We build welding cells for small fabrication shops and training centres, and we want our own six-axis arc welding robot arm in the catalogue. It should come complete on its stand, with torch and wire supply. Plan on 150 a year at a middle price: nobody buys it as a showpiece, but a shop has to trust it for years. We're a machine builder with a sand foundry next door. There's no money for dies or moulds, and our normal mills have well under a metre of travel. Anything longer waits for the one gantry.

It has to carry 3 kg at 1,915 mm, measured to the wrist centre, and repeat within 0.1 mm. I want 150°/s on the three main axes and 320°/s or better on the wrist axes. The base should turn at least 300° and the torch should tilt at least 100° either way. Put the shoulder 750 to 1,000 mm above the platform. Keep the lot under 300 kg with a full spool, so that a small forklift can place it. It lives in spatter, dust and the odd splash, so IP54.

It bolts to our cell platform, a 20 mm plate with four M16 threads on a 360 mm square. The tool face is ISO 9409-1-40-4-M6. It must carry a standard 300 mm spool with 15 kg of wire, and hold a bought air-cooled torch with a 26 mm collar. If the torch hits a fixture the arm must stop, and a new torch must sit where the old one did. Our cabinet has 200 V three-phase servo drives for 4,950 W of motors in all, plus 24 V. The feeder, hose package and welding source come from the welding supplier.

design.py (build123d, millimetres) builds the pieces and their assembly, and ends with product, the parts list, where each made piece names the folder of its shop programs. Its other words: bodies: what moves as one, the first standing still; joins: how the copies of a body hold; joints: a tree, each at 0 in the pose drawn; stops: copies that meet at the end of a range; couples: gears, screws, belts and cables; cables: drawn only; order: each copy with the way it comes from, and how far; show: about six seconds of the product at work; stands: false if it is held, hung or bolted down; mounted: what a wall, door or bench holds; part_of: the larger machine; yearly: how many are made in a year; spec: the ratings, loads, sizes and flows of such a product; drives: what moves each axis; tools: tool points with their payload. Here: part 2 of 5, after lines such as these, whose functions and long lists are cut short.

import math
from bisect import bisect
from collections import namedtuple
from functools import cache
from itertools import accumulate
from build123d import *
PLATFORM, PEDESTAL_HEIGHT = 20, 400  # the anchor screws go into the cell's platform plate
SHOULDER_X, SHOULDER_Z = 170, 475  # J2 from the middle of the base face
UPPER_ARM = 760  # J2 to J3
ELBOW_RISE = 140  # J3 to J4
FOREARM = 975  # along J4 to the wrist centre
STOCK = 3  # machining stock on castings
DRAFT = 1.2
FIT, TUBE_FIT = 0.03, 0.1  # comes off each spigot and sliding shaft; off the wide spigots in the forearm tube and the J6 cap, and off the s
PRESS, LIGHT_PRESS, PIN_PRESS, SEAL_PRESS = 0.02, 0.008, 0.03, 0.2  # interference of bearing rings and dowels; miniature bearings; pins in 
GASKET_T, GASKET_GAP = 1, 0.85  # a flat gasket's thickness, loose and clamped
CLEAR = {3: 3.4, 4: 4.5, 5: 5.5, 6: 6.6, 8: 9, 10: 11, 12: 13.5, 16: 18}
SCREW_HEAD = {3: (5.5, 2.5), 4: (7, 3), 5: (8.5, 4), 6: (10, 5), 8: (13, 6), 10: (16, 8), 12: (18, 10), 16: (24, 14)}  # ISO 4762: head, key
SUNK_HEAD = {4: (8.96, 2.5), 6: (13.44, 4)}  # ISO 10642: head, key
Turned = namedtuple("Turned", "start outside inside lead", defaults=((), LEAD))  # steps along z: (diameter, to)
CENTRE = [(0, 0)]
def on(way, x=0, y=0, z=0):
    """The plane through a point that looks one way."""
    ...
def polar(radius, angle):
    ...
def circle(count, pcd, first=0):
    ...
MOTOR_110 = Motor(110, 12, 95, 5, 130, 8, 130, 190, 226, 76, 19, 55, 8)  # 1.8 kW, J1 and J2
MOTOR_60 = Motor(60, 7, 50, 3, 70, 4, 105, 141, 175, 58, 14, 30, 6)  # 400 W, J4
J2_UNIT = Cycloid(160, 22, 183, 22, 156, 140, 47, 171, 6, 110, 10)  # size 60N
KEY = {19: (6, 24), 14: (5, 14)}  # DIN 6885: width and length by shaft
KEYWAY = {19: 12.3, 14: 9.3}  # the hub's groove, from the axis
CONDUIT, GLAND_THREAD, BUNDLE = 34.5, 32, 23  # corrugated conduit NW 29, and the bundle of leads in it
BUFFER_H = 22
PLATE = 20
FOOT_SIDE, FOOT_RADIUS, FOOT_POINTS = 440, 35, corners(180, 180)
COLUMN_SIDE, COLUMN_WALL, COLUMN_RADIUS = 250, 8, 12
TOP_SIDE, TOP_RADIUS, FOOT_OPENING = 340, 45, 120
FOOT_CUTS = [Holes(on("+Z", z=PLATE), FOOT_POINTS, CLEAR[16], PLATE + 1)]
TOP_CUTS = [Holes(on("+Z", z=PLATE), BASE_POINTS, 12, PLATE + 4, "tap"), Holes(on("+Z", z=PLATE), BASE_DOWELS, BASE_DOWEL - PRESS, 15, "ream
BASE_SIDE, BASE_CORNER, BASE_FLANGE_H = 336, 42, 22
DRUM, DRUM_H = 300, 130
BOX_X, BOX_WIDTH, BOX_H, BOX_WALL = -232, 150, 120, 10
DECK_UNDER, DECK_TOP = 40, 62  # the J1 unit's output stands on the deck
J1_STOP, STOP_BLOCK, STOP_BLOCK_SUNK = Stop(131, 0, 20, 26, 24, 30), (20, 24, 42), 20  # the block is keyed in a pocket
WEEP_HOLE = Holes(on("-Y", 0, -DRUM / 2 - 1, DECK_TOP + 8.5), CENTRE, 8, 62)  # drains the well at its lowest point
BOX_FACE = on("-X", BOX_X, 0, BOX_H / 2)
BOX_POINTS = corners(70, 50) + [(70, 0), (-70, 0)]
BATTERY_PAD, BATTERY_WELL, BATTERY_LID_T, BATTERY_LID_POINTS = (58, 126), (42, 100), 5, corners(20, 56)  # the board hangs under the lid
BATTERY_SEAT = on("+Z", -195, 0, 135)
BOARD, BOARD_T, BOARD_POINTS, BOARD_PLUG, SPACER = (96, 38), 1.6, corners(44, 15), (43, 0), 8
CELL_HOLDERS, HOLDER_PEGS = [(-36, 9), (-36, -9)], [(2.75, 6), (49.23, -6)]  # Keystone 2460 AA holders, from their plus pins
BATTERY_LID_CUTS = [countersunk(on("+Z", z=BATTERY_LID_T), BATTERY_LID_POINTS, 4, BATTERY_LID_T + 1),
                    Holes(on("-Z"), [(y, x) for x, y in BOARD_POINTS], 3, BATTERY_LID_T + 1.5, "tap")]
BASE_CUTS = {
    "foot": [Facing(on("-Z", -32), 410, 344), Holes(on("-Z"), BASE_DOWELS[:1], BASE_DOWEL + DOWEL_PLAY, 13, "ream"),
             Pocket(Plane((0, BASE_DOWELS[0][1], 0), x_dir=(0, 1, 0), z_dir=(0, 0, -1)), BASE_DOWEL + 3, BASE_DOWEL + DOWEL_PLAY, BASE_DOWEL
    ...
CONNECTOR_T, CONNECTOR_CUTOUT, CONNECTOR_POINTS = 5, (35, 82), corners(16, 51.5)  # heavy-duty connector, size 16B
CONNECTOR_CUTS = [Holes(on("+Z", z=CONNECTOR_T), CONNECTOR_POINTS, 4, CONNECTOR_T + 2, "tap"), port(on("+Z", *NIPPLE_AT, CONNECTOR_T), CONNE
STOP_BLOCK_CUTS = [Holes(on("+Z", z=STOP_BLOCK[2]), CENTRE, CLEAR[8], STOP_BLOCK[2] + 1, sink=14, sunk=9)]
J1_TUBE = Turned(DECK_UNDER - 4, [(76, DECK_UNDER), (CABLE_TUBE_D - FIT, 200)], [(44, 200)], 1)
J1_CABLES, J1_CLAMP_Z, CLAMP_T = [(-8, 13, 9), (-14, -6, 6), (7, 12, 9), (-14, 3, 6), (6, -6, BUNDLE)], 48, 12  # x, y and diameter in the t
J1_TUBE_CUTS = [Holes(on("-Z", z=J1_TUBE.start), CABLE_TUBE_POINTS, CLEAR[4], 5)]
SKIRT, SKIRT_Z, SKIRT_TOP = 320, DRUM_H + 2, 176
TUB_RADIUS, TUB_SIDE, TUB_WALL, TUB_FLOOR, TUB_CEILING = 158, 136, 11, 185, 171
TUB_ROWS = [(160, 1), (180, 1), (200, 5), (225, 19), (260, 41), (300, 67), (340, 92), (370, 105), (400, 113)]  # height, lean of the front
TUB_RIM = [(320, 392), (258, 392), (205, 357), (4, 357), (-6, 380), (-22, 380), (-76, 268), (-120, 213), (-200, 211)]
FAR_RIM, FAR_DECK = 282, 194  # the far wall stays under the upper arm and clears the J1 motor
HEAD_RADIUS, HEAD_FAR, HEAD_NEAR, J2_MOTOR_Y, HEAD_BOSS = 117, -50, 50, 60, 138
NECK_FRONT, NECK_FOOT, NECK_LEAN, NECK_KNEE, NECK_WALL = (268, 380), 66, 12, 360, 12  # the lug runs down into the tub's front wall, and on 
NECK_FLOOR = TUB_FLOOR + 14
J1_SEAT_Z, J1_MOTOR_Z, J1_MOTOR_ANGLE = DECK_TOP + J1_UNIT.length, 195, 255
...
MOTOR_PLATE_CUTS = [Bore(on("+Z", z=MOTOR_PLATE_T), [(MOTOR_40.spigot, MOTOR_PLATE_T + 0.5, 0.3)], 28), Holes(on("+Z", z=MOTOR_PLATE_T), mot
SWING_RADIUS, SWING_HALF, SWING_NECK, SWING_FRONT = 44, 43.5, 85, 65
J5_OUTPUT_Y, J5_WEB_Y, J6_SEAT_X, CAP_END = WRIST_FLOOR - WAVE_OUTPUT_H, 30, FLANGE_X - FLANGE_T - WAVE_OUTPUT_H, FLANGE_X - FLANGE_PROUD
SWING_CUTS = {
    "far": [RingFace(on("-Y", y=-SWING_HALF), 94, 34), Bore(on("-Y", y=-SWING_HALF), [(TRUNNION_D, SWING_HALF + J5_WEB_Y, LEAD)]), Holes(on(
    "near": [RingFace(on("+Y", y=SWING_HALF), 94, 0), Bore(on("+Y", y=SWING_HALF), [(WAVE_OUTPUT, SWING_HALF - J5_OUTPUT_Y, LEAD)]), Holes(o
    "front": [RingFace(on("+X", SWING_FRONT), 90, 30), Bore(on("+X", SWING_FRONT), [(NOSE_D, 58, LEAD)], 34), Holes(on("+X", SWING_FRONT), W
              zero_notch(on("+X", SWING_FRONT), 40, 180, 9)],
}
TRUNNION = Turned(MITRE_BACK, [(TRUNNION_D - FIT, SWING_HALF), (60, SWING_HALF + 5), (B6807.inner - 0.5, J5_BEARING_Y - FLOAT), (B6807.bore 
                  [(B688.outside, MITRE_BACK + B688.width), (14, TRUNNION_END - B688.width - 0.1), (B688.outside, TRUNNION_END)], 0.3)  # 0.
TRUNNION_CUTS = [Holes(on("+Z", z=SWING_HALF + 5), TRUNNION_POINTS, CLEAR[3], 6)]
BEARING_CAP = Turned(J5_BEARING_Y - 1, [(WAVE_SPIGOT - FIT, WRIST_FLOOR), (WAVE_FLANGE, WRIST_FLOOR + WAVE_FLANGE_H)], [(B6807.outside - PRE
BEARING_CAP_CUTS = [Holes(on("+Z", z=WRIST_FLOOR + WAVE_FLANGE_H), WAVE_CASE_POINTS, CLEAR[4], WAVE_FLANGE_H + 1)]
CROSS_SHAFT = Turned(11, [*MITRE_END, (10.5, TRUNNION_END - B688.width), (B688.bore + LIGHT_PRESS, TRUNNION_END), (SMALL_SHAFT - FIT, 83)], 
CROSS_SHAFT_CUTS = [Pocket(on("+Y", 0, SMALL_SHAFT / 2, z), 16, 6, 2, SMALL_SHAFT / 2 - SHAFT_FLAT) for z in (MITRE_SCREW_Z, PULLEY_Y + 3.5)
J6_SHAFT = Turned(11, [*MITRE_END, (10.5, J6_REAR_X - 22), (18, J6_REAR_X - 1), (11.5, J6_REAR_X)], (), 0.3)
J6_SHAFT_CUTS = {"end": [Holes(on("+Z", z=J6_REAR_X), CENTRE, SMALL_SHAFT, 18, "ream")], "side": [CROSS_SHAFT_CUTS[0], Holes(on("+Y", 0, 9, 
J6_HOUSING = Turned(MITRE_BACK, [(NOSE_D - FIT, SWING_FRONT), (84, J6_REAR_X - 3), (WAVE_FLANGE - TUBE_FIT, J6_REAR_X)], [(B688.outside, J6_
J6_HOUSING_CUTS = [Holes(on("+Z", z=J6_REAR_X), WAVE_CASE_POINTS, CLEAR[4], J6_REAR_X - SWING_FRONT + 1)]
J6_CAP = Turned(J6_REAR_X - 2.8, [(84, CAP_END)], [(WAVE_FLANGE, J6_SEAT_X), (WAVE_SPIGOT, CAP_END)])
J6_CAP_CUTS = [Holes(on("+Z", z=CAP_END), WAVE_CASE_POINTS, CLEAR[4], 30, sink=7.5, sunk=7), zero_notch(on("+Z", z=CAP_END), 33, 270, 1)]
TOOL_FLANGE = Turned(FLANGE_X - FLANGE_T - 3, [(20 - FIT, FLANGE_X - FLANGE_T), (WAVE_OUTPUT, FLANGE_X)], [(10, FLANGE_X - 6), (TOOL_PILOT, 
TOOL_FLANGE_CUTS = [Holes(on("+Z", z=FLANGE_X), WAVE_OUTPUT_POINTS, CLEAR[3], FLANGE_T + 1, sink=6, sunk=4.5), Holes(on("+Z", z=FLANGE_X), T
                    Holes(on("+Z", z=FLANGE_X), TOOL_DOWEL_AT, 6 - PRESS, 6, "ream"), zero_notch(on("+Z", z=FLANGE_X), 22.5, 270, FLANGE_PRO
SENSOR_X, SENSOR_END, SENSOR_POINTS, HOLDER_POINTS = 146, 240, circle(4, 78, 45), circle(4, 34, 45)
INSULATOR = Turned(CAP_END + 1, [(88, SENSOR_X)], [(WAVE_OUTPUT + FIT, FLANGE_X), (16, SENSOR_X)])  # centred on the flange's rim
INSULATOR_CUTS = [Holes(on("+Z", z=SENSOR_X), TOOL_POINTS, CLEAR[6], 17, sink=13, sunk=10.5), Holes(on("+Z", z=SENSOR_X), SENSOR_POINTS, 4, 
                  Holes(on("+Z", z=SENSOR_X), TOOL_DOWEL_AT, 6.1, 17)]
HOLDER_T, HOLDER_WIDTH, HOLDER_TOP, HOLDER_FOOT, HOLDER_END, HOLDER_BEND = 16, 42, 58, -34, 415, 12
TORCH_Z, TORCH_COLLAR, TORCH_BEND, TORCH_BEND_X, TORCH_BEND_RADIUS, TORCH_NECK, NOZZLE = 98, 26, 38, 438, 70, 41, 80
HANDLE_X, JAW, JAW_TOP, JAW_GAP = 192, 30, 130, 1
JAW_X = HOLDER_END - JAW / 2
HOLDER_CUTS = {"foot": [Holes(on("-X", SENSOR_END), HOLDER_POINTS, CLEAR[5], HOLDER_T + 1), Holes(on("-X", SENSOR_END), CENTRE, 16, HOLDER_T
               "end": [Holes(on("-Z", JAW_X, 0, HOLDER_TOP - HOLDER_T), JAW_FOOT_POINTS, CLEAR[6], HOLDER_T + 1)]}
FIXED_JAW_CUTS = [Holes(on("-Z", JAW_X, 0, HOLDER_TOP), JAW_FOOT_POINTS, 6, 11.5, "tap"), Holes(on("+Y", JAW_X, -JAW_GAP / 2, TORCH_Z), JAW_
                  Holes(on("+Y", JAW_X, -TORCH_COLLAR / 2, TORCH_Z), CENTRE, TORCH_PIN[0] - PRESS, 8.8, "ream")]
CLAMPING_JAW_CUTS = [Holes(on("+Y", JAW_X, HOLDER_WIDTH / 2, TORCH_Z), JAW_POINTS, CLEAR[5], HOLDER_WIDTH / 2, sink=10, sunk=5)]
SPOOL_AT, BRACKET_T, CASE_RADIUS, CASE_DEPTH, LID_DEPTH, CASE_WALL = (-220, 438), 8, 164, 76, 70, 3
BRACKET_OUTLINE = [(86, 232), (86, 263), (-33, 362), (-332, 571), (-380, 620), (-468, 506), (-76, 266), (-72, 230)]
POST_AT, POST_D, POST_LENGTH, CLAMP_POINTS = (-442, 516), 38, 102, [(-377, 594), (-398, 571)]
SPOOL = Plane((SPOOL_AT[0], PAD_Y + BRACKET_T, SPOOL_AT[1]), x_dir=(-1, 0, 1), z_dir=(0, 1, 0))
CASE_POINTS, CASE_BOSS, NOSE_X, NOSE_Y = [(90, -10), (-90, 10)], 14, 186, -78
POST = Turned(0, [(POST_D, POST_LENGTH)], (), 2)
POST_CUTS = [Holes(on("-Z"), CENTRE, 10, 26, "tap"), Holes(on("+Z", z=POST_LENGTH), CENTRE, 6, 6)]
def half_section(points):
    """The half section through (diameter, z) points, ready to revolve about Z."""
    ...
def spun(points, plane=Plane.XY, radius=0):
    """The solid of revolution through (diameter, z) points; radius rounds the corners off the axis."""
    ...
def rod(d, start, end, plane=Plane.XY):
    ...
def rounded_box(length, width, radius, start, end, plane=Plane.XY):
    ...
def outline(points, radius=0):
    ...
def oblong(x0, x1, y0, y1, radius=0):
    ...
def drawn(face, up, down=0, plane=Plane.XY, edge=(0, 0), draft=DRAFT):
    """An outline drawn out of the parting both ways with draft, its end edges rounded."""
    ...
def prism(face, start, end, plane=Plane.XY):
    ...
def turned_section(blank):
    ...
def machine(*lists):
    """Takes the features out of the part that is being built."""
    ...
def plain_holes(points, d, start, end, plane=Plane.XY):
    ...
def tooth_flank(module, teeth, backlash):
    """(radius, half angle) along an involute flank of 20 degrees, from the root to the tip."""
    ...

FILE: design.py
def gear_outline(gear):
    """A spur gear with a tooth on +x."""
    flank, step, edges = tooth_flank(gear.module, gear.teeth, gear.backlash), 360 / gear.teeth, []
    (root, foot), (tip, land) = flank[0], flank[-1]
    for a in (k * step for k in range(gear.teeth)):
        for points in ([(r, a - half) for r, half in flank], [(tip, a - land), (tip, a), (tip, a + land)],
                       [(r, a + half) for r, half in flank[::-1]], [(root, a + foot), (root, a + step / 2), (root, a + step - foot)]):
            edges.append(Edge.make_three_point_arc(*(polar(*p) for p in points)))
    return Face(Wire(edges))


def toothed(gear, blank):
    """The teeth, and the room of the blank's hub on either side: what hobbing leaves."""
    root = gear.module * (gear.teeth - 2.6)
    return prism(gear_outline(gear), gear.start, gear.end) + rod(root, blank.start, blank.outside[-1][1])


def keyway(shaft, start, end):
    return prism(oblong(0, KEYWAY[shaft], -KEY[shaft][0] / 2, KEY[shaft][0] / 2), start, end)


def section(x, y0, y1, z0, z1, above, below, mid, slope):
    """The outline across X at x: y0 to y1 wide at height mid, z0 to z1 high; above and below: 2 is an ellipse, 6 nearly square. Both halves lean in from mid by slope."""
    y, half, edges = (y0 + y1) / 2, (y1 - y0) / 2, []
    for high, n in ((z1 - mid, above), (z0 - mid, below)):
        lean, turns = slope * abs(high), [k * math.pi / 400 for k in range(401)]
        rise = [abs(math.sin(t)) ** (2 / n) if 0 < k < 400 else 0 for k, t in enumerate(turns)]
        fine = [Vector(x, y + (half - lean * r) * math.copysign(abs(math.cos(t)) ** (2 / n), math.cos(t)), mid + high * r) for t, r in zip(turns, rise)]
        run = [0, *accumulate((b - a).length for a, b in zip(fine, fine[1:]))]
        spots = [(bisect(run, s := run[-1] * k / 16) - 1, s) for k in range(1, 16)]
        points = [fine[0], *(fine[i] + (fine[i + 1] - fine[i]) * ((s - run[i]) / (run[i + 1] - run[i])) for i, s in spots), fine[-1]]
        ways = [Vector(0, -lean, way * high).normalized() * (run[-1] / 16) for way in (1, -1)]
        edges.append(Edge.make_spline(points, ways, parameters=list(range(17)), scale=False))
    return Wire(edges)


def even(rows, count, start=None, end=None):
    """Rows at even steps, on curves that pass through the given ones and never overshoot them."""
    rates = [[(v - u) / (b[0] - a[0]) for u, v in zip(a, b)] for a, b in zip(rows, rows[1:])]
    slopes = [rates[0], *([2 * p * q / (p + q) if p * q > 0 else 0 for p, q in zip(a, b)] for a, b in zip(rates, rates[1:])), rates[-1]]
    start, end, out = rows[0][0] if start is None else start, rows[-1][0] if end is None else end, []
    for s in (start + (end - start) * i / (count - 1) for i in range(count)):
        k = min(bisect([r[0] for r in rows], s), len(rows) - 1) - 1
        h = rows[k + 1][0] - rows[k][0]
        t = (s - rows[k][0]) / h
        out.append([(1 + 2 * t) * (1 - t) ** 2 * a + t * (1 - t) ** 2 * h * p + t * t * (3 - 2 * t) * b + t * t * (t - 1) * h * q
                    for a, b, p, q in zip(rows[k], rows[k + 1], slopes[k], slopes[k + 1])])
    return out


def blend(part, near, radius):
    """Rounds the edges whose middles pass a test."""
    fillet(part.edges().filter_by(lambda edge: near(edge @ 0.5)), radius)


def blend_inside(part, radius, near=lambda p: True):
    """Rounds a casting's sharp inside corners."""
    solid, normals = part.solid(), {}
    for face in solid.faces():
        for edge in face.edges():
            normals.setdefault(edge, []).append(face.normal_at(edge @ 0.5))
    fillet([edge for edge, pair in normals.items() if near(edge @ 0.5) and pair[0].get_angle(pair[-1]) > 8
            and solid.is_inside(edge @ 0.5 + (pair[0] - pair[-1]).normalized() * 0.3)], radius)


# ================================================================ pedestal
def foot_outline():
    with BuildSketch() as sketch:
        RectangleRounded(FOOT_SIDE, FOOT_SIDE, FOOT_RADIUS)
        Circle(FOOT_OPENING / 2, mode=Mode.SUBTRACT)  # vents the column
    return sketch.face()


def top_outline():
    with BuildSketch() as sketch:
        RectangleRounded(TOP_SIDE, TOP_SIDE, TOP_RADIUS)
    return sketch.face()


def make_pedestal_foot():
    with BuildPart() as part:
        extrude(foot_outline(), amount=PLATE)
        machine(FOOT_CUTS)
    return part.part


def make_pedestal_column():
    with BuildPart() as part:
        with BuildSketch():
            RectangleRounded(COLUMN_SIDE, COLUMN_SIDE, COLUMN_RADIUS)
            RectangleRounded(COLUMN_SIDE - 2 * COLUMN_WALL, COLUMN_SIDE - 2 * COLUMN_WALL, COLUMN_RADIUS - COLUMN_WALL, mode=Mode.SUBTRACT)
        extrude(amount=PEDESTAL_HEIGHT - 2 * PLATE)
    return part.part


def make_pedestal_top():
    with BuildPart() as part:
        extrude(top_outline(), amount=PLATE)
        machine(TOP_CUTS)
    return part.part


# ================================================================ base
def battery_outline(inset=0):
    x, y = (size / 2 - inset for size in BATTERY_PAD)
    return oblong(-x, x, -y, y, 8 - inset)


@cache
def base_outer():
    """Flange, drum and connector box as cast; the parting lies under the flange."""
    floor, half, cut, pad = Plane.XY.offset(-STOCK), BASE_SIDE / 2, BASE_SIDE / 2 - BASE_CORNER, BATTERY_SEAT.origin
    flange = outline([(half, -cut), (half, cut), (cut, half), (-cut, half), (-half, cut), (-half, -cut), (-cut, -half), (cut, -half)], 14)
    with BuildPart() as part:
        add(drawn(flange, BASE_FLANGE_H + STOCK, 0, floor, (4, 0), 2))
        revolve(half_section([(0, 0), (DRUM + 4, 0), (DRUM - 1.6, DRUM_H + STOCK), (0, DRUM_H + STOCK)]), Axis.Z)
        blend(part, lambda p: abs(p.Z - BASE_FLANGE_H) < 0.01 and math.hypot(p.X, p.Y) < DRUM / 2 + 3, 5)
        add(drawn(oblong(BOX_X - STOCK - 2, -100, -BOX_WIDTH / 2 - 1.3, BOX_WIDTH / 2 + 1.3), BOX_H + STOCK, 0, floor))
        blend(part, lambda p: abs(p.Z - BOX_H) < 0.01 and abs(p.Y) > BOX_WIDTH / 2 - 3 and p.X < -DRUM / 2, 4)
        add(drawn(battery_outline(-0.8), pad.Z + STOCK - BOX_H + 1, 0, on("+Z", pad.X, 0, BOX_H - 1), draft=3))
        blend(part, lambda p: abs(p.Z - BOX_H) < 0.01 and abs(p.X - pad.X) < BATTERY_PAD[0] / 2 + 2 and abs(p.Y) < BATTERY_PAD[1] / 2 + 2, 3)
        blend_inside(part, 5)
    return part.part


@cache
def base_rooms():
    """The cable room under the deck, joined to the connector box, and the well of the J1 unit above it"""
    inside, under = DRUM - 20, DECK_UNDER - STOCK
    box = rounded_box(BOX_WIDTH - 2 * BOX_WALL, BOX_H - 2 * BOX_WALL, 8, -100, 30, BOX_FACE) - rod(DRUM + 2, 0, BOX_H)
    tunnel = rounded_box(100, 52, 10, -110, -60, on("-X", BOX_X, 0, 38))
    cellar = spun([(0, -30), (inside, -30), (inside, 66), (236, 66), (190, 52), (156, under), (0, under)], radius=5)
    well = spun([(0, DECK_TOP + 4), (184, DECK_TOP + 4), (224, 78), (inside, 78), (inside, DRUM_H + 30), (0, DRUM_H + 30)], radius=5)
    stop_boss = prism(oblong(-DRUM / 2, -117, -32, 32, 6), 60, DRUM_H + STOCK)
    weep_rib = prism(oblong(-12, 12, -DRUM / 2, -90), WEEP_HOLE.plane.origin.Z - 12, 80)
    return (cellar - weep_rib) + tunnel + box + rounded_box(*BATTERY_WELL, 4, -35, 25, BATTERY_SEAT) + rod(44, 30, 70) + (well - stop_boss)


def make_base():
    with BuildPart() as part:
        add(base_outer())
        add(base_rooms(), mode=Mode.SUBTRACT)
        machine(*BASE_CUTS.values())
    return part.part


def connector_plate_outline():
    with BuildSketch() as sketch:
        RectangleRounded(BOX_WIDTH + 2, BOX_H + 2, 4)
        RectangleRounded(*CONNECTOR_CUTOUT, 3, mode=Mode.SUBTRACT)
        with Locations(BOX_POINTS):
            Circle(CLEAR[4] / 2, mode=Mode.SUBTRACT)
    return sketch.face()


def make_connector_plate():
    with BuildPart() as part:
        extrude(connector_plate_outline(), amount=CONNECTOR_T)
        machine(CONNECTOR_CUTS)
    return part.part


def connector_gasket_outline():
    with BuildSketch() as sketch:
        RectangleRounded(BOX_WIDTH + 2, BOX_H + 2, 4)
        RectangleRounded(BOX_WIDTH - 2 * BOX_WALL, BOX_H - 2 * BOX_WALL, 8, mode=Mode.SUBTRACT)
        with Locations(BOX_POINTS):
            Circle(CLEAR[4] / 2, mode=Mode.SUBTRACT)
    return sketch.face()


def make_connector_gasket():
    with BuildPart() as part:
        extrude(connector_gasket_outline(), amount=GASKET_T)
    return part.part


def make_battery_lid():
    with BuildPart() as part:
        extrude(battery_outline(), amount=BATTERY_LID_T)
        machine(BATTERY_LID_CUTS)
    return part.part


def battery_gasket_outline():
    with BuildSketch() as sketch:
        add(battery_outline())
        RectangleRounded(*BATTERY_WELL, 4, mode=Mode.SUBTRACT)
        with Locations(BATTERY_LID_POINTS):
            Circle(CLEAR[4] / 2, mode=Mode.SUBTRACT)
    return sketch.face()


def make_battery_gasket():
    with BuildPart() as part:
        extrude(battery_gasket_outline(), amount=GASKET_T)
    return part.part


def make_battery_board():
    """Keeps the six encoders' turn counts while the power is off"""
    with BuildPart() as part:
        with BuildSketch():
            Rectangle(*BOARD)
            with Locations(BOARD_POINTS):
                Circle(1.6, mode=Mode.SUBTRACT)
            with Locations(CELL_HOLDERS), Locations(HOLDER_PEGS):
                Circle(1.3, mode=Mode.SUBTRACT)
        extrude(amount=BOARD_T)
    return part.part


def stop_block_outline():
    x, y = ((size - TUBE_FIT) / 2 for size in STOP_BLOCK[:2])
    return oblong(-x, x, -y, y, 4.5)


def make_j1_stop_block():
    with BuildPart() as part:
        extrude(stop_block_outline(), amount=STOP_BLOCK[2])
        machine(STOP_BLOCK_CUTS)
    return part.part


def make_j1_cable_tube():
    with BuildPart() as part:
        revolve(turned_section(J1_TUBE), Axis.Z)
        machine(J1_TUBE_CUTS)
    return part.part


# ================================================================ turret
def tub(wall, start, end):
    """The tub: round at the skirt, its front leaning forward under the shoulder, flat on the spool's side."""
    radius, side, sections = TUB_RADIUS - wall, TUB_SIDE - wall, []
    for z, lean in even(TUB_ROWS, 12, start, end):
        bend = 34 - wall
        turn = math.degrees(math.asin((side - bend) / (radius - bend)))
        knee = polar(radius - bend, turn)
        front = lambda r, a, x=0, y=0: Vector(lean + x + polar(r, a)[0], y + polar(r, a)[1], z)
        rear = lambda r, a, x=0, y=0: Vector(-x - polar(r, a)[0], y + polar(r, a)[1], z)
        arcs = [[front(radius, a) for a in (-90, 0, turn)], [front(bend, a, *knee) for a in (turn, (turn + 90) / 2, 90)],
                [rear(bend, a, *knee) for a in (90, (turn + 90) / 2, turn)], [rear(radius, a) for a in (turn, 0, -90)]]
        sections.append(Wire([Edge.make_three_point_arc(*arcs[0]), Edge.make_three_point_arc(*arcs[1]), Edge.make_line(arcs[1][2], arcs[2][0]),
                              Edge.make_three_point_arc(*arcs[2]), Edge.make_three_point_arc(*arcs[3]), Edge.make_line(arcs[3][2], arcs[0][0])]))
    return Solid.make_loft(sections)


def neck_rear(z, inset=0):
    return NECK_FOOT + inset + (z - TUB_FLOOR) * math.tan(math.radians(NECK_LEAN)), z


def head_tangent(start, side):
    """Where a straight flank from this point meets the lug's rim."""
    x, z = start[0] - SHOULDER_X, start[1] - SHOULDER_Z
    x, z = polar(HEAD_RADIUS, math.degrees(math.atan2(z, x) + side * math.acos(HEAD_RADIUS / math.hypot(x, z))))
    return SHOULDER_X + x, SHOULDER_Z + z


def lug_slab(face, wall=0, draft=DRAFT):
    """An outline drawn to the lug's thickness, well rounded on the motor's side."""
    return drawn(face, -HEAD_FAR - STOCK - wall, HEAD_NEAR - wall, on("-Y"), (6, 32 - wall), draft)


@cache
def turret_head():
    """The shoulder lug with its motor pad, reducer seat and stop boss."""
    middle, (front, knee), foot = on("-Y", SHOULDER_X, 0, SHOULDER_Z), NECK_FRONT, 270
    with BuildSketch() as shape:
        with BuildLine():
            rim = ThreePointArc(head_tangent(NECK_FRONT, 1), (SHOULDER_X, SHOULDER_Z + HEAD_RADIUS), head_tangent(neck_rear(NECK_KNEE), -1))
            Polyline(rim @ 1, neck_rear(NECK_KNEE), neck_rear(foot), (front + 90, foot), (front + 90, knee - 10), NECK_FRONT, rim @ 0)
        make_face()
        fillet(shape.vertices().filter_by(lambda v: v.Y < knee - 1), 36)
        fillet(shape.vertices().sort_by_distance((*NECK_FRONT, 0))[0], 8)
    with BuildSketch() as pad:
        RectangleRounded(118, 118, 12)
        with Locations((0, -68)):
            Circle(16)
        fillet(pad.vertices().filter_by(lambda v: abs(v.X) < 20 and v.Y < 0), 8)
    with BuildPart() as part:
        add(lug_slab(shape.face()))
        add(drawn(pad.face(), J2_MOTOR_Y + STOCK - 20, 0, on("+Y", SHOULDER_X, 20, SHOULDER_Z), draft=2))
        blend_inside(part, 3)
        add(spun([(0, 40), (218, 40), (217, STOCK - HEAD_FAR), (0, STOCK - HEAD_FAR)], middle))
        add(drawn(oblong(90, HEAD_BOSS, -30, 30, 12), STOCK - HEAD_FAR, 16, middle, (0, 7)))
        add(prism(oblong(0, 400, -100, 100), 100, TUB_RIM[0][1] - 2) - tub(TUB_WALL / 2, TUB_FLOOR, TUB_ROWS[-1][0]), mode=Mode.SUBTRACT)
    return part.part


@cache
def tub_room():
    """The tub's inside, round the lug's neck."""
    top = TUB_ROWS[-1][0]
    with BuildPart() as part:
        add(tub(TUB_WALL, TUB_FLOOR, top))
        add(lug_slab(outline([neck_rear(100, -0.5), (400, 100), (400, top + 60), neck_rear(top + 60, -0.5)], 36), draft=0), mode=Mode.SUBTRACT)
        blend(part, lambda p: p.Z < TUB_FLOOR + 0.01 or p.Z < top - 1 and p.X > 150 and abs(p.Y) < HEAD_NEAR + 1, 8)
    return part.part


@cache
def turret_outer():
    """Skirt and tub as cast; the parting is the upright middle plane."""
    middle = on("-Y")
    with BuildPart() as walls:
        add(tub(0, TUB_ROWS[0][0], TUB_ROWS[-1][0]))
        add(drawn(outline([(320, 100), *TUB_RIM, (-200, 100)], 5), 170, 170, middle), mode=Mode.INTERSECT)
        add(prism(outline([(HEAD_FAR, 352), (-92, FAR_RIM), (-180, FAR_RIM - 3), (-180, 420), (HEAD_FAR, 420)]), -220, 320, on("+X")), mode=Mode.SUBTRACT)
        add(drawn(outline([(-220, FAR_DECK + 2), (50, FAR_DECK + 2), (62, 420), (-220, 420)], 6), 140, 0, middle.offset(30), draft=-DRAFT), mode=Mode.SUBTRACT)
    with BuildPart() as part:
        with BuildSketch(Plane.XZ) as skirt:
            Polygon((0, SKIRT_Z), (SKIRT / 2, SKIRT_Z), (SKIRT / 2, SKIRT_TOP - 12), (TUB_SIDE - 6, SKIRT_TOP + 4), (0, SKIRT_TOP + 4), align=None)
            fillet(skirt.vertices().filter_by(lambda v: v.X > TUB_RADIUS and v.Y > SKIRT_Z + 1), 14)
        revolve(axis=Axis.Z)
        add(walls.part)
        add(rod(226, J1_SEAT_Z - STOCK, SKIRT_Z + 1))
        add(drawn(oblong(-66, 96, -280, -206, 14), PAD_Y + STOCK - TUB_SIDE + 4, 0, on("+Y", y=TUB_SIDE - 4), draft=12))
        blend_inside(part, 8, lambda p: p.Y > TUB_SIDE - 20 and p.Z > TUB_FLOOR + 10)
        add(spun([(0, -38), (57, -38), (53, STOCK), (0, STOCK)], TURRET_GLAND))
    return part.part


@cache
def turret_floor():
    """What stands on the tub's floor: the J1 motor's pad, and the bosses of the rear eyebolts and the holding screws"""
    with BuildSketch() as pad:
        with Locations(J1_MOTOR_AT):
            RectangleRounded(114, 114, 16)
        Circle(41)
        with Locations(J1_OUTLET.origin / 2):
            SlotCenterToCenter(math.hypot(J1_OUTLET.origin.X, J1_OUTLET.origin.Y), 26, rotation=135)
    return [prism(pad.face(), TUB_FLOOR - 3, J1_MOTOR_Z + STOCK), *(rod(30, TUB_FLOOR - 3 - seat.origin.Z, STOCK, seat) for seat in EYE_SEATS[1:]),
            *(rod(HOLDING_BOSS[0], -3, HOLDING_BOSS[1], on("+Z", *at, TUB_FLOOR)) for at in TURRET_HOLDING)]


@cache
def neck_room():
    """The hollow of the neck, which drains through the window that holds its core"""
    floor, top = NECK_FLOOR, NECK_FRONT[1] + 5
    with BuildPart() as part:
        add(lug_slab(outline([neck_rear(floor, NECK_WALL), (300, floor), (300, top), neck_rear(top, NECK_WALL)], 24), NECK_WALL))
        add(tub(TUB_WALL + 2, TUB_FLOOR, TUB_ROWS[-1][0]), mode=Mode.INTERSECT)
        add(rod(2 * HEAD_RADIUS - 10, -60, 60, on("-Y", SHOULDER_X, 0, SHOULDER_Z)), mode=Mode.SUBTRACT)
        add(rounded_box(44, 120, 20, 45, 125, on("+X", 0, -8, floor + 59)))
    return part.part


@cache
def turret_rooms():
    """The gear chamber and the hollow skirt under the tub, and the grease chamber of the lug"""
    chamber = spun([(0, 90), (176, 90), (176, TUB_CEILING), (108, TUB_CEILING), (104, J1_BEARING_Z - STOCK), (0, J1_BEARING_Z - STOCK)], radius=4)
    chamber += [rod(50, 150, J1_MOTOR_Z + 8), Pos(*J1_MOTOR_AT) * spun([(0, 129), (46, 129), (46, J1_MOTOR_Z + 8), (0, J1_MOTOR_Z + 8)], radius=3)]
    skirt = spun([(226, 90), (SKIRT - 22, 90), (SKIRT - 22, 160), (262, TUB_CEILING), (226, TUB_CEILING)], radius=4)
    skirt -= prism(oblong(108, 156, -22, 22), J1_BEARING_Z, TUB_CEILING + 5)
    lug = spun([(0, 80), (J2_UNIT.spigot - 2 * STOCK, 80), (J2_UNIT.spigot - 2 * STOCK, 27), (176, 27), (196, 4), (196, -8), (150, -36), (89, -38), (89, -90), (0, -90)], on("-Y", SHOULDER_X, 0, SHOULDER_Z), 4)
    ribs = [prism(oblong(30, 156, y - 8, y + 8), J1_BEARING_Z + 1, TUB_CEILING + 5) for y in (HEAD_FAR + 10, HEAD_NEAR - 8)]  # under the neck's side walls
    return [chamber - ribs, skirt - ribs, lug - rounded_box(30, 36, 12, -34, 0, EYE_SEATS[0])]


def make_turret():
    with BuildPart() as part:
        add(turret_outer())
        add(tub_room(), mode=Mode.SUBTRACT)
        add(turret_floor())
        add(turret_head())
        add([neck_room(), *turret_rooms()], mode=Mode.SUBTRACT)
        machine(*TURRET_CUTS.values())
    return part.part


def make_j1_pinion():
    with BuildPart() as part:
        revolve(turned_section(J1_PINION_BLANK), Axis.Z)
        add(toothed(J1_PINION, J1_PINION_BLANK), mode=Mode.INTERSECT)
        add(keyway(MOTOR_110.shaft, J1_PINION.start, J1_MOTOR_Z), mode=Mode.SUBTRACT)
    return part.part


def make_j1_wheel():
    with BuildPart() as part:
        revolve(turned_section(J1_WHEEL_BLANK), Axis.Z)
        machine(J1_WHEEL_CUTS)
        add(toothed(J1_WHEEL, J1_WHEEL_BLANK), mode=Mode.INTERSECT)
    return part.part


# ================================================================ upper arm
def arm_body(wall, start, end):
    along, slope = Plane(origin=(0, 0, 0), x_dir=(0, 0, 1), z_dir=(1, 0, 0)), math.tan(math.radians(DRAFT))
    rows = [(s, y0 + wall, y1 - wall, z0 + wall, z1 - wall, *rest) for s, y0, y1, z0, z1, *rest in even(ARM_ROWS, 30, start, end)]
    return Solid.make_loft([along * section(*row, slope) for row in rows])


def hub_drum(hub):
    """A skirt round the reducer, narrowing to the cover."""
    near, far = hub.seat_y - HUB_GAP + STOCK + 1.5, HUB_FAR - STOCK - 1.5
    with BuildPart() as part:
        with BuildSketch() as half:
            Polygon((0, far - 1), (hub.end_radius - 1, far - 1), (hub.radius, hub.knee), (hub.radius, near + 1), (0, near + 1), align=None)
            fillet(half.vertices().filter_by(lambda v: abs(v.Y - hub.knee) < 0.01), 80)
        revolve(axis=Axis.Y)
        add(drawn(oblong(far, near, -130, 130), 130, 130, on("+X")), mode=Mode.INTERSECT)
    return Pos(0, 0, hub.z) * part.part


def stop_lug(hub):
    """Stands out of the skirt where the stop's buffer never comes; its bevel clears the next link"""
    near, (rear, front, top) = hub.seat_y - HUB_GAP + STOCK + 1.5, hub.lug_box
    with BuildPart() as part:
        with BuildSketch() as half:
            Polygon((hub.radius - 14, near), (hub.lug - 12.5, near), (hub.lug, near - 12.5), (hub.lug, hub.knee), (hub.radius - 14, hub.knee - 24), align=None)
            fillet(half.vertices().filter_by(lambda v: abs(v.Y - hub.knee) < 0.01), 10)
        revolve(axis=Axis.Y)
        add(drawn(oblong(HUB_FAR, near - 0.01, -140, top), front, -rear, on("+X")), mode=Mode.INTERSECT)
    return Pos(0, 0, hub.z) * part.part


@cache
def arm_outer():
    """The waisted shank between its two hubs, as cast; the parting holds both axes."""
    with BuildPart() as part:
        add(arm_body(0, 0, UPPER_ARM))
        add([hub_drum(hub) for hub in (LOW_HUB, HIGH_HUB)])
        blend_inside(part, 4)
        add([stop_lug(hub) for hub in (LOW_HUB, HIGH_HUB)])
    return part.part


@cache
def arm_rooms():
    """The hollow shank, open to both screw pockets; the cavities round the two reducers"""
    room, cavities = arm_body(ARM_WALL, LOW_HUB.radius, UPPER_ARM - HIGH_HUB.radius), []
    for hub, way in ((LOW_HUB, "+Z"), (HIGH_HUB, "-Z")):
        rim, web, seat = hub_planes(hub)
        deep, high = web.origin.Y - HUB_FAR - STOCK, hub.unit.length - HUB_GAP - 5 - STOCK
        room += spun([(0, -deep), (hub.pocket, -deep), (hub.pocket, 60), (0, 60)], seat, 5)
        room += rounded_box(44, BUNDLE + 4, 10, 30, hub.radius + 12, on(way, 0, HARNESS_Y, hub.z))
        cavities.append(spun([(0, -high), (hub.cavity - 8, -high), (hub.cavity - 8, 60), (0, 60)], rim, 2))
    return [room, *cavities]


def make_upper_arm():
    with BuildPart() as part:
        add(arm_outer())
        for room in arm_rooms():
            add(room, mode=Mode.SUBTRACT)
        machine(*ARM_CUTS.values())
    return part.part


def hub_cover_outline(hub):
    with BuildSketch() as sketch:
        Circle(hub.cover_pcd / 2 + 7)
        with Locations(circle(4, hub.cover_pcd, 45)):
            Circle(CLEAR[5] / 2, mode=Mode.SUBTRACT)
    return sketch.face()


def make_shoulder_cover():
    with BuildPart() as part:
        extrude(hub_cover_outline(LOW_HUB), amount=HUB_COVER_T)
        machine(HUB_COVER_CUTS)
    return part.part


def make_elbow_cover():
    with BuildPart() as part:
        extrude(hub_cover_outline(HIGH_HUB), amount=HUB_COVER_T)
        machine(HUB_COVER_CUTS)
    return part.part


def hub_gasket_outline(hub):
    with BuildSketch() as sketch:
        add(hub_cover_outline(hub))
        Circle(hub.pocket / 2, mode=Mode.SUBTRACT)
    return sketch.face()


def make_shoulder_gasket():
    with BuildPart() as part:
        extrude(hub_gasket_outline(LOW_HUB), amount=GASKET_T)
    return part.part


def make_elbow_gasket():
    with BuildPart() as part:
        extrude(hub_gasket_outline(HIGH_HUB), amount=GASKET_T)
    return part.part

# ================================================================ elbow
@cache
def elbow_outer():
    """Disc, rib, barrel and gear case as cast; the parting is the upright middle plane."""
    middle, rear, front = on("-Y"), BARREL_REAR - STOCK - 1, BARREL_FRONT + STOCK + 1
    with BuildSketch() as plate:
        with BuildLine():
            rim = CenterArc((0, 0), DISC_RADIUS, 150, 180)
            Polyline(rim @ 1, (103, -2), (103, 125), (31, 125), (31, DISC_TOP), (-66, DISC_TOP), (-68, 56), rim @ 0)
        make_face()
        fillet(plate.vertices().filter_by(lambda v: abs(v.Y - DISC_TOP) < 0.01 or abs(v.Y + 2) < 0.01), 9)
    with BuildSketch() as seat:
        Circle(84)
        with Locations((0, DISC_TOP - 3)):
            Rectangle(200, 40, align=(Align.CENTER, Align.MIN), mode=Mode.SUBTRACT)
        with Locations((-68, 30)):
            Rectangle(40, 60, align=(Align.MAX, Align.MIN), mode=Mode.SUBTRACT)
    with BuildPart() as part:
        add(rod(BARREL, rear, front + 1, on("+X", 0, 0, ELBOW_RISE)))
        add(drawn(oblong(BARREL_REAR + 2, front, 0, 260), 90, 90, middle), mode=Mode.INTERSECT)
        add(drawn(oblong(BARREL_REAR + 1, front - 8, ELBOW_RISE + 45, ELBOW_RISE + BARREL_PAD + 0.5), 25, 25, middle, (4, 4)))
        add(drawn(plate.face(), DISC_FAR, DISC_NEAR, middle, (3, 5)))
        add(drawn(oblong(BARREL_REAR + 1, 89, ELBOW_RISE - 45, ELBOW_RISE + 45, 9), 0, GEAR_CASE_Y, middle, (0, 6)))
        add(drawn(oblong(rear, 40, ELBOW_RISE - 36, ELBOW_RISE + 36), 58, GEAR_CASE_Y - 3, middle))
        add(drawn(oblong(68, 102, -12, 112, 14), 0, 58, middle, (0, 11)))
        add(drawn(seat.face(), STOCK - J3_SEAT_Y - 30, 0, middle.offset(30), draft=2))
        add(drawn(oblong(-46, 46, -46, 46, 10), 0, J3_MOTOR_Y + STOCK - 20, middle.offset(-20), draft=2))
        blend_inside(part, 4, lambda p: p.Y > 28 and abs(p.X) < 48 and abs(p.Z) < 48)
        blend_inside(part, 4, lambda p: p.Y > 28 and 60 < p.X < 103 and p.Z < 110)
        add(spun([(0, -12), (35, -12), (34, STOCK), (0, STOCK)], J3_STOP_SEAT))
        add(drawn(oblong(50, 130, ELBOW_RISE - 19, ELBOW_RISE + STOCK, 5), SHELF_WIDTH / 2 - SHELF_Y - 56, 0, middle.offset(56)))
    return part.part


@cache
def elbow_rooms():
    """The J3 grease chamber and the J4 bore"""
    chamber = spun([(0, 75), (107, 75), (107, 22), (126, 22), (126, -19), (64, -19), (64, -70), (0, -70)], on("-Y"), 4)
    bore = spun([(0, 39), (78, 39), (78, J4_SEAT_X + STOCK), (105, J4_SEAT_X + STOCK), (105, BARREL_FRONT + 70), (0, BARREL_FRONT + 70)], on("+X", 0, 0, ELBOW_RISE), 2.5)
    return [chamber, bore]


def make_elbow_housing():
    with BuildPart() as part:
        add(elbow_outer())
        add(elbow_rooms(), mode=Mode.SUBTRACT)
        machine(*ELBOW_CUTS.values())
    return part.part


def junction_outline():
    return oblong(-JUNCTION[0] / 2, JUNCTION[0] / 2, -JUNCTION[1] / 2, JUNCTION[1] / 2, 6)


def make_junction_box():
    with BuildPart() as part:
        extrude(junction_outline(), amount=JUNCTION[2])
        machine(*JUNCTION_CUTS.values())
    return part.part


def shelf_outline(end):
    """The conduit bracket's level part, as far as y = end."""
    inner, outer, rear = SHELF_Y + SHELF_WIDTH / 2, SHELF_Y - SHELF_WIDTH / 2, SHELF_FRONT - SHELF_FLANGE
    with BuildSketch() as sketch:
        Polygon((SHELF_REAR, inner), (SHELF_REAR, outer), (rear, outer), (rear, end), (SHELF_FRONT, end), (SHELF_FRONT, inner), align=None)
        fillet(sketch.vertices().filter_by(lambda v: v.Y > end + 1), 6)
    return sketch.face()


def make_conduit_bracket():
    """A shelf for the harness, with a flange bent up for the conduit's fitting"""
    (x, y, z), floor, half = CONDUIT_AT, SHELF_SEAT.origin.Z, SHELF_FLANGE / 2
    with BuildPart() as part:
        with BuildSketch(on("+X", x - half)) as bend:
            Polygon((y, floor), (y + 25, floor), (y + 25, floor + SHELF_T), (y + SHELF_T, floor + SHELF_T), (y + SHELF_T, z), (y, z), align=None)
            fillet(bend.vertices().sort_by_distance((y, floor, 0))[0], SHELF_BEND + SHELF_T)
            fillet(bend.vertices().sort_by_distance((y + SHELF_T, floor + SHELF_T, 0))[0], SHELF_BEND)
        extrude(amount=SHELF_FLANGE)
        add(rod(SHELF_FLANGE, -SHELF_T, 0, on("-Y", x, y, z)))
        add(prism(shelf_outline(y + 20), 0, SHELF_T, SHELF_SEAT))
        machine(SHELF_CUTS)
    return part.part


def make_j4_stop_screw():
    (relief, width), (head, top) = STOP_SCREW_RELIEF, STOP_SCREW.outside[-1]
    with BuildPart() as part:
        revolve(turned_section(STOP_SCREW), Axis.Z)
        add([rod(head, -width, 0) - rod(relief, -width, 0), rod(head + 2, 0, top) - hexagon(STOP_SCREW_HEX, 0, top)], mode=Mode.SUBTRACT)
    return part.part


def make_j4_pinion():
    with BuildPart() as part:
        revolve(turned_section(J4_PINION_BLANK), Axis.Z)
        add(toothed(J4_PINION, J4_PINION_BLANK), mode=Mode.INTERSECT)
        add(keyway(MOTOR_60.shaft, BARREL_REAR, J4_PINION.end), mode=Mode.SUBTRACT)
    return part.part


def make_j4_wheel():
    with BuildPart() as part:
        revolve(turned_section(J4_WHEEL_BLANK), Axis.Z)
        machine(J4_WHEEL_CUTS)
        add(toothed(J4_WHEEL, J4_WHEEL_BLANK), mode=Mode.INTERSECT)
    return part.part


# ================================================================ forearm
def make_j4_hollow_shaft():
    with BuildPart() as part:
        revolve(turned_section(J4_SHAFT_BLANK), Axis.Z)
        machine(*J4_SHAFT_CUTS.values())
    return part.part


def make_j4_cable_tube():
    with BuildPart() as part:
        revolve(turned_section(J4_TUBE), Axis.Z)
        machine(J4_TUBE_CUTS)
    return part.part


@cache
def tube_outer():
    """The forearm tube as cast: flared to the elbow, swelling to the wrist."""
    rear, front = TUBE_REAR - STOCK - 1, TUBE_FRONT + STOCK + 1
    with BuildPart() as part:
        with BuildSketch() as half:
            Polygon((rear, 0), (front, 0), (front, NECK_D / 2), (578, NECK_D / 2), (548, TUBE_D / 2), (315, TUBE_D / 2), (FLUTE_X - 4, TUBE_FLANGE / 2), (rear, TUBE_FLANGE / 2), align=None)
            fillet(half.vertices().filter_by(lambda v: 500 < v.X < 600), 45)
            fillet(half.vertices().filter_by(lambda v: 300 < v.X < 400), 600)
        revolve(axis=Axis.X)
        add(drawn(oblong(rear, front, -80, 80), 70, 70), mode=Mode.INTERSECT)
    return part.part


@cache
def tube_room():
    inside = TUBE_D - 2 * TUBE_WALL
    return spun([(0, TUBE_REAR - 45), (78, TUBE_REAR - 45), (78, TUBE_REAR + 8), (70, FLUTE_X), (70, 270), (inside, 300), (inside, 565), (50, 590), (50, TUBE_FRONT + 45), (0, TUBE_FRONT + 45)], on("+X"), 4)


def make_forearm_tube():
    with BuildPart() as part:
        add(tube_outer())
        add(tube_room(), mode=Mode.SUBTRACT)
        machine(*TUBE_CUTS.values())
    return part.part


def make_wrist_neck():
    """A piece of its own, so that a straight driver reaches the screws in its flutes"""
    with BuildPart() as part:
        revolve(turned_section(NECK_BLANK), Axis.Z)
        machine(NECK_CUTS)
    return part.part


# ================================================================ wrist
@cache
def wrist_outer():
    """The forked housing as cast; the parting is level."""
    rear, side, end = WRIST_REAR - STOCK - 1, WRIST_SIDE + STOCK + 1, FOREARM + WRIST_RADIUS + 10
    half = [(rear, 50), (rear + 22, side), (end, side), (end, FORK_HALF), (FORK_X, FORK_HALF)]
    with BuildSketch() as plan:
        add(outline([(x, -y) for x, y in half] + half[::-1]))
        fillet(plan.vertices().filter_by(lambda v: v.X < FOREARM), 8)
    with BuildPart() as part:
        with BuildSketch(Plane.XZ):
            with BuildLine():
                nose = CenterArc((FOREARM, 0), WRIST_RADIUS, -90, 180)
                Polyline(nose @ 1, (rear - 5, WRIST_RADIUS), (rear - 5, -WRIST_RADIUS), nose @ 0)
            make_face()
        extrude(amount=side + 5, both=True)
        add(drawn(plan.face(), WRIST_RADIUS + 5, WRIST_RADIUS + 5), mode=Mode.INTERSECT)
        blend(part, lambda p: abs(p.Z) > WRIST_RADIUS - 0.1 and abs(p.Y) < FORK_HALF + 2 and p.X > FORK_X - 5, 4)
        blend(part, lambda p: abs(p.Z) > WRIST_RADIUS - 0.1 and abs(p.Y) > 45 and p.X < WRIST_REAR + 24, 6)
    return part.part


@cache
def wrist_room():
    """The motor room with its windows, and the belt trays of both sides"""
    with BuildPart() as part:
        with Locations(((WRIST_INSIDE_X + FORK_X - 9) / 2, 0, 0)):
            Box(FORK_X - 9 - WRIST_INSIDE_X, 2 * WRIST_WEB, 2 * (WRIST_RADIUS - WRIST_WALL))
        fillet(part.edges(), 5)
        add([rod(38, WRIST_REAR - 40, WRIST_INSIDE_X + 5, on("+X")), rod(ACCESS - 6, FORK_X - 15, FOREARM - 40, on("+X")), rod(56, -WRIST_SIDE, WRIST_SIDE, on("+Y", FOREARM))])
        for axis, side in SIDES.items():
            add(rounded_box(COVER_SPAN + 2 * COVER_INSIDE - 4, 2 * COVER_INSIDE - 4, COVER_INSIDE, WRIST_FLOOR + 2 - WRIST_SIDE, 30, side))
            add(Pos(4.5, 0, 0) * rounded_box(57, 48, 4, -15, 5, PLATE_SEATS[axis]))
    return part.part


def make_wrist_housing():
    with BuildPart() as part:
        add(wrist_outer())
        add(wrist_room(), mode=Mode.SUBTRACT)
        machine(*WRIST_CUTS.values())
    return part.part


def cover_outline(radius):
    with BuildSketch() as sketch:
        SlotCenterToCenter(COVER_SPAN, 2 * radius)
    return sketch.face()


@cache
def cover_outer():
    with BuildPart() as part:
        add(drawn(cover_outline(WRIST_RADIUS + 0.2), STOCK + 5, 0, Plane.XY.offset(-STOCK), draft=2))
        extrude(part.faces().sort_by(Axis.Z)[-1], amount=COVER_H - 5, taper=18)
        fillet(part.faces().sort_by(Axis.Z)[-1].edges(), 9)
    return part.part


def cover_room():
    return drawn(cover_outline(COVER_INSIDE + 0.3), STOCK + COVER_H - 4, 15, Plane.XY.offset(-STOCK), (7, 0), 5)


def make_wrist_cover():
    with BuildPart() as part:
        add(cover_outer())
        add(cover_room(), mode=Mode.SUBTRACT)
        machine(*COVER_CUTS.values())
    return part.part


def gasket_outline():
    with BuildSketch() as sketch:
        add(cover_outline(WRIST_RADIUS - 0.3))
        add(cover_outline(COVER_INSIDE + 0.3), mode=Mode.SUBTRACT)
        with Locations(COVER_POINTS):
            Circle(CLEAR[4] / 2, mode=Mode.SUBTRACT)
    return sketch.face()


def make_cover_gasket():
    with BuildPart() as part:
        extrude(gasket_outline(), amount=GASKET_T)
    return part.part


def motor_plate_outline():
    """The slots let the motor slide back to tension its belt."""
    with BuildSketch() as sketch:
        add(outline([(33, -39), (33, 39), (10, 39), (-22, 25), (-42, 8), (-42, -8), (-22, -25), (10, -39)], 6))
        Circle(MOTOR_PLATE_CUTS[0].cored / 2, mode=Mode.SUBTRACT)
        with Locations(PLATE_POINTS), Locations(((PLATE_SLOT[1] - PLATE_SLOT[0]) / 2, 0)):
            SlotCenterToCenter(sum(PLATE_SLOT), CLEAR[4], mode=Mode.SUBTRACT)
    return sketch.face()


def make_motor_plate():
    with BuildPart() as part:
        extrude(motor_plate_outline(), amount=MOTOR_PLATE_T)
        machine(MOTOR_PLATE_CUTS)
    return part.part


def make_pulley():
    return turned_piece(PULLEY_BLANK, PULLEY_GROOVES, PULLEY_CUTS)


def make_pulley_ring():
    with BuildPart() as part:
        revolve(turned_section(PULLEY_RING), Axis.Z)
    return part.part


@cache
def swing_outer():
    """Hub and neck as cast; the parting holds both axes."""
    half, front = SWING_HALF + STOCK + 0.5, SWING_FRONT + STOCK + 0.5
    with BuildPart() as part:
        add([rod(2 * SWING_RADIUS, -half, half, on("+Y")), rod(SWING_NECK, 0, front, on("+X"))])
        add(drawn(oblong(-60, front, -half, half), 50, 50), mode=Mode.INTERSECT)
    return part.part


@cache
def swing_room():
    return spun([(0, -85), (38, -85), (38, J5_WEB_Y - STOCK), (0, J5_WEB_Y - STOCK)], on("+Y"), 4) + rod(34, 0, SWING_FRONT + 40, on("+X"))


def make_swing_body():
    with BuildPart() as part:
        add(swing_outer())
        add(swing_room(), mode=Mode.SUBTRACT)
        machine(*SWING_CUTS.values())
    return part.part


def turned_piece(blank, *cuts):
    """A piece that is turned to its steps, then drilled and milled."""
    with BuildPart() as part:
        revolve(turned_section(blank), Axis.Z)
        machine(*cuts)
    return part.part


def make_trunnion():
    return turned_piece(TRUNNION, TRUNNION_CUTS)


def make_bearing_cap():
    return turned_piece(BEARING_CAP, BEARING_CAP_CUTS)


def make_cross_shaft():
    return turned_piece(CROSS_SHAFT, CROSS_SHAFT_CUTS)


def make_j6_shaft():
    return turned_piece(J6_SHAFT, *J6_SHAFT_CUTS.values())


def make_j6_housing():
    return turned_piece(J6_HOUSING, J6_HOUSING_CUTS)


def make_j6_cap():
    return turned_piece(J6_CAP, J6_CAP_CUTS)


def make_tool_flange():
    return turned_piece(TOOL_FLANGE, TOOL_FLANGE_CUTS)


# ================================================================ torch and spool mounts
def make_insulating_flange():
    return turned_piece(INSULATOR, INSULATOR_CUTS)


def holder_outline():
    inner = (SENSOR_END + HOLDER_T, HOLDER_TOP - HOLDER_T)
    with BuildSketch() as sketch:
        add(outline([(SENSOR_END, HOLDER_FOOT), (inner[0], HOLDER_FOOT), inner, (HOLDER_END, inner[1]), (HOLDER_END, HOLDER_TOP), (SENSOR_END, HOLDER_TOP)]))
        fillet(sketch.vertices().sort_by_distance((*inner, 0))[0], HOLDER_BEND)
        fillet(sketch.vertices().sort_by_distance((SENSOR_END, HOLDER_TOP, 0))[0], HOLDER_BEND + HOLDER_T)
    return sketch.face()


def make_torch_holder():
    with BuildPart() as part:
        extrude(Plane.XZ * holder_outline(), amount=HOLDER_WIDTH / 2, both=True)
        machine(*HOLDER_CUTS.values())
    return part.part


def jaw_outline(side, foot):
    with BuildSketch() as sketch:
        add(outline([(side * y, z) for y, z in ((JAW_GAP / 2, foot), (HOLDER_WIDTH / 2, foot), (HOLDER_WIDTH / 2, JAW_TOP - 4), (HOLDER_WIDTH / 2 - 4, JAW_TOP), (JAW_GAP / 2, JAW_TOP))]))
        with Locations((0, TORCH_Z)):
            Circle(TORCH_COLLAR / 2, mode=Mode.SUBTRACT)
    return sketch.face()


def make_fixed_jaw():
    with BuildPart() as part:
        extrude(on("+X", JAW_X) * jaw_outline(-1, HOLDER_TOP), amount=JAW / 2, both=True)
        machine(FIXED_JAW_CUTS)
    return part.part


def make_clamping_jaw():
    with BuildPart() as part:
        extrude(on("+X", JAW_X) * jaw_outline(1, HOLDER_TOP + JAW_GAP), amount=JAW / 2, both=True)
        machine(CLAMPING_JAW_CUTS)
    return part.part


def bracket_outline():
    case_points = [SPOOL.from_local_coords((*at, 0)) for at in CASE_POINTS]
    with BuildSketch() as sketch:
        add(outline(BRACKET_OUTLINE, 7))
        for points, screw in (([*BRACKET_POINTS, SPOOL_AT], 12), ([POST_AT, *CLAMP_POINTS], 10), ([(p.X, p.Z) for p in case_points], 6)):
            with Locations(points):
                Circle(CLEAR[screw] / 2, mode=Mode.SUBTRACT)
    return sketch.face()


def make_spool_bracket():
    with BuildPart() as part:
        extrude(bracket_outline(), amount=BRACKET_T)
    return part.part


def make_wire_guide_post():
    return turned_piece(POST, POST_CUTS)


# ================================================================ bought parts
def hexagon_outline(across):
    return outline(circle(6, across / math.cos(math.radians(30))))


def hexagon(across, start, end):
    return prism(hexagon_outline(across), start, end)


@cache
def make_cap_screw(d, length):
    head, key = SCREW_HEAD[d]
    with BuildPart() as part:
        revolve(half_section([(0, -length), (d - 0.8, -length), (d, 0.4 - length), (d, 0), (head, 0), (head, 0.9 * d), (head - 0.2 * d, d), (0, d)]), Axis.Z)
        add(hexagon(key, 0.45 * d, d), mode=Mode.SUBTRACT)
    return part.part


def make_sunk_screw(d, length):
    head, key = SUNK_HEAD[d]
    with BuildPart() as part:
        revolve(half_section([(0, -length), (0.8 * d, -length), (d, 0.1 * d - length), (d, (d - head) / 2), (head, 0), (0, 0)]), Axis.Z)
        add(hexagon(key, -0.44 * d, 0), mode=Mode.SUBTRACT)
    return part.part


def make_hex_bolt(length):
    with BuildPart() as part:
        add([rod(12, -length, 0), hexagon(18, 0, 7.5)])
    return part.part


def make_set_screw(length):
    with BuildPart() as part:
        revolve(half_section([(0, -length), (2.3, -length), (3, 0.36 - length), (3, 0), (0, 0)]), Axis.Z)
        add(hexagon(1.5, -1.5, 0), mode=Mode.SUBTRACT)
    return part.part


def make_ring(bore, outside, width):
    """A washer, or one ring of a bearing."""
    return turned_piece(Turned(0, [(outside, width)], [(bore, width)], 0.3 if width > 3 else 0.1))


def ball_track(bearing, play=0):
    """The balls are drawn as one bead on the inner ring, which runs in the outer ring's groove"""
    return Pos(0, 0, bearing.width / 2) * Solid.make_torus(bearing.inner / 2, (bearing.inner - bearing.bore) / 4 + play)


def make_inner_ring(bearing):
    with BuildPart() as part:
        add([make_ring(bearing.bore, bearing.inner, bearing.width), ball_track(bearing)])
    return part.part


def make_outer_ring(bearing):
    with BuildPart() as part:
        add(make_ring(bearing.inner + 0.1, bearing.outside, bearing.width))
        add(ball_track(bearing, 0.05), mode=Mode.SUBTRACT)
    return part.part


def make_dowel(d, length):
    return turned_piece(Turned(0, [(d, length)]))


def make_stop_pin(stop):
    return make_dowel(stop.pin, stop.depth + stop.height)


def make_buffer(stop):
    return turned_piece(Turned(stop.height - BUFFER_H, [(stop.buffer, stop.height)], [(stop.pin - 2 * SEAL_PRESS, stop.height)], 1))


def make_press_nut():
    return turned_piece(Turned(-BRACKET_T, [(CLEAR[10] + 0.05, 0), (17, 1.5)], [(8, 1.5)]))


def make_o_ring(bore):
    with BuildPart() as part:
        Torus(bore / 2 + 1, 1)
    return part.part


def make_lip_seal(shaft, bore, width):
    outside = bore + SEAL_PRESS
    with BuildPart() as part:
        revolve(half_section([(outside, 0), (outside, width), (shaft + 1, width), (shaft - 0.4, 2), (shaft + 3, 1), (shaft + 4, width - 2), (bore - 3, width - 2), (bore - 3, 0)]), Axis.Z)
    return part.part


def make_grease_plug():
    with BuildPart() as part:
        revolve(half_section([(0, -8), (10, -8), (10, 0), (14, 0), (14, 3), (0, 3)]), Axis.Z)
        add(hexagon(5, -2, 3), mode=Mode.SUBTRACT)
    return part.part


def make_sealing_cap():
    with BuildPart() as part:
        revolve(half_section([(0, 0), (ACCESS + SEAL_PRESS, 0), (ACCESS + SEAL_PRESS, -7), (ACCESS - 5, -7), (ACCESS - 5, -2), (0, -2)]), Axis.Z)
    return part.part


def make_cable_clamp(d, cables):
    """A slit rubber insert that grips each cable at the fixed end of its twist."""
    with BuildPart() as part:
        revolve(turned_section(Turned(0, [(d + 3 * SEAL_PRESS, CLAMP_T)], (), 1)), Axis.Z)
        for x, y, size in cables:
            plain_holes([(x, y)], size, 0, CLAMP_T)
    return part.part


def make_j1_sleeve():
    """Lines the cable tube, and hangs on its collar."""
    (bore, end), = J1_TUBE.inside
    return turned_piece(Turned(J1_CLAMP_Z + CLAMP_T + 1, [(bore - 0.2, end), (bore + 4, end + 2)], [(bore - 2, end + 2)], 0.3))


def make_j4_sleeve():
    """Lines the cable tube, and still passes each wrist lead's socket beside the other leads; its slit end snaps behind the tube's."""
    (bore, end), start = J4_TUBE.inside[0], J4_TUBE.start - 0.3
    with BuildPart() as part:
        revolve(half_section([(J4_SLEEVE, start - 3), (bore - 0.6, start - 3), (bore + 1, start), (bore - 0.2, start), (bore - 0.2, end), (bore + 4, end), (bore + 4, end + 2), (J4_SLEEVE, end + 2)]), Axis.Z)
        with Locations((0, 0, start)):
            Box(2 * bore, 2, 30, mode=Mode.SUBTRACT)
            Box(2, 2 * bore, 30, mode=Mode.SUBTRACT)
    return part.part


def make_grease_nipple():
    """A cone nipple outside, a hose spigot inside."""
    with BuildPart() as part:
        revolve(half_section([(0, -16), (6, -16), (6, -7), (10, -7), (10, 0), (8, 0), (8, 7), (5, 10), (6.5, 13), (4.5, 16), (0, 16)]), Axis.Z)
        add(hexagon(13, 0, 6))
        plain_holes(CENTRE, 2.5, -16, 16)
    return part.part


def make_grease_elbow():
    with BuildPart() as part:
        add([rod(10, -7, 0), hexagon(12, 0, 7), rod(11, 7, 24), rod(12, 0, 20, on("-X", z=18))])
        add([rod(5, -7, 20), rod(5, 0, 20, on("-X", z=18))], mode=Mode.SUBTRACT)
    return part.part


def make_earth_lug():
    """A ring lug with its crimp barrel bent up."""
    with BuildPart() as part:
        add([Pos(-3.5, 0) * rounded_box(17, 10, 5, 0, 0.8), Pos(-9, 0) * rod(5, 0, 9)])
        plain_holes(CENTRE, 5.3, 0, 0.8)
    return part.part


def make_spacer():
    with BuildPart() as part:
        add([hexagon(5.5, 0, SPACER), rod(3, -4, 0)])
        plain_holes(CENTRE, 3, 2, SPACER)
    return part.part


def key_room(motor):
    width, length = KEY[motor.shaft]
    inner = motor.shaft / 2 - width / 2 - 0.5
    return prism(oblong(inner, inner + width, -width / 2, width / 2), 2 - motor.shaft_l, 2 - motor.shaft_l + length)


def make_key(motor):
    with BuildPart() as part:
        add(key_room(motor))
    return part.part


def motor_section(motor):
    """The square frame, with its corners open for the flange screws."""
    half, notch = motor.side / 2, motor.pcd / math.sqrt(8) - SCREW_HEAD[motor.screw][0] / 2 - 0.5
    quarter = [(half, notch), (notch + 3, notch), (notch, notch + 3), (notch, half)]
    return outline([p for a, b in ((1, 1), (-1, 1), (-1, -1), (1, -1)) for p in [(a * x, b * y) for x, y in quarter][::a * b]], motor.side / 60)


def rotor_profile(motor, gap=0.0):
    journal, stack = motor.shaft + 4 + 2 * gap, motor.side / 2 + 2 * gap
    start, end = 0.25 * motor.stator - gap, 0.85 * motor.stator + gap
    return [(journal, -motor.shoulder - gap), (journal, start), (stack, start), (stack, end), (journal, end), (journal, motor.brake + 6 + gap), (0, motor.brake + 6 + gap)]


def rotor_room(motor):
    return spun([(0, -motor.shoulder - 0.05), *rotor_profile(motor, 0.05)])


def plug_places(motor):
    """The power and brake socket, and the encoder's."""
    offset = 10 if motor is MOTOR_60 else 0
    return [on("-X", -motor.side / 2, offset, motor.stator - motor.side / 4), on("-X", -motor.side / 2, -offset, (motor.brake + motor.length) / 2)]


def make_stator(motor):
    """The frame, with a sunk panel in each side but the plugs'."""
    with BuildPart() as part:
        add([rounded_box(motor.side, motor.side, motor.side / 12, 0, motor.flange), rod(motor.spigot - FIT, -motor.spigot_h, 0)])
        extrude(Pos(0, 0, motor.flange) * motor_section(motor), amount=motor.stator - motor.flange)
        for way, x, y in (("+X", 1, 0), ("+Y", 0, 1), ("-Y", 0, -1)):
            side = on(way, x * motor.side / 2, y * motor.side / 2, (motor.flange + motor.stator) / 2)
            add(rounded_box(0.45 * motor.side, 0.85 * (motor.stator - motor.flange), 2, -0.8, 0, side), mode=Mode.SUBTRACT)
        add(rotor_room(motor), mode=Mode.SUBTRACT)
        plain_holes(motor_points(motor), CLEAR[motor.screw], 0, motor.flange)
    return part.part
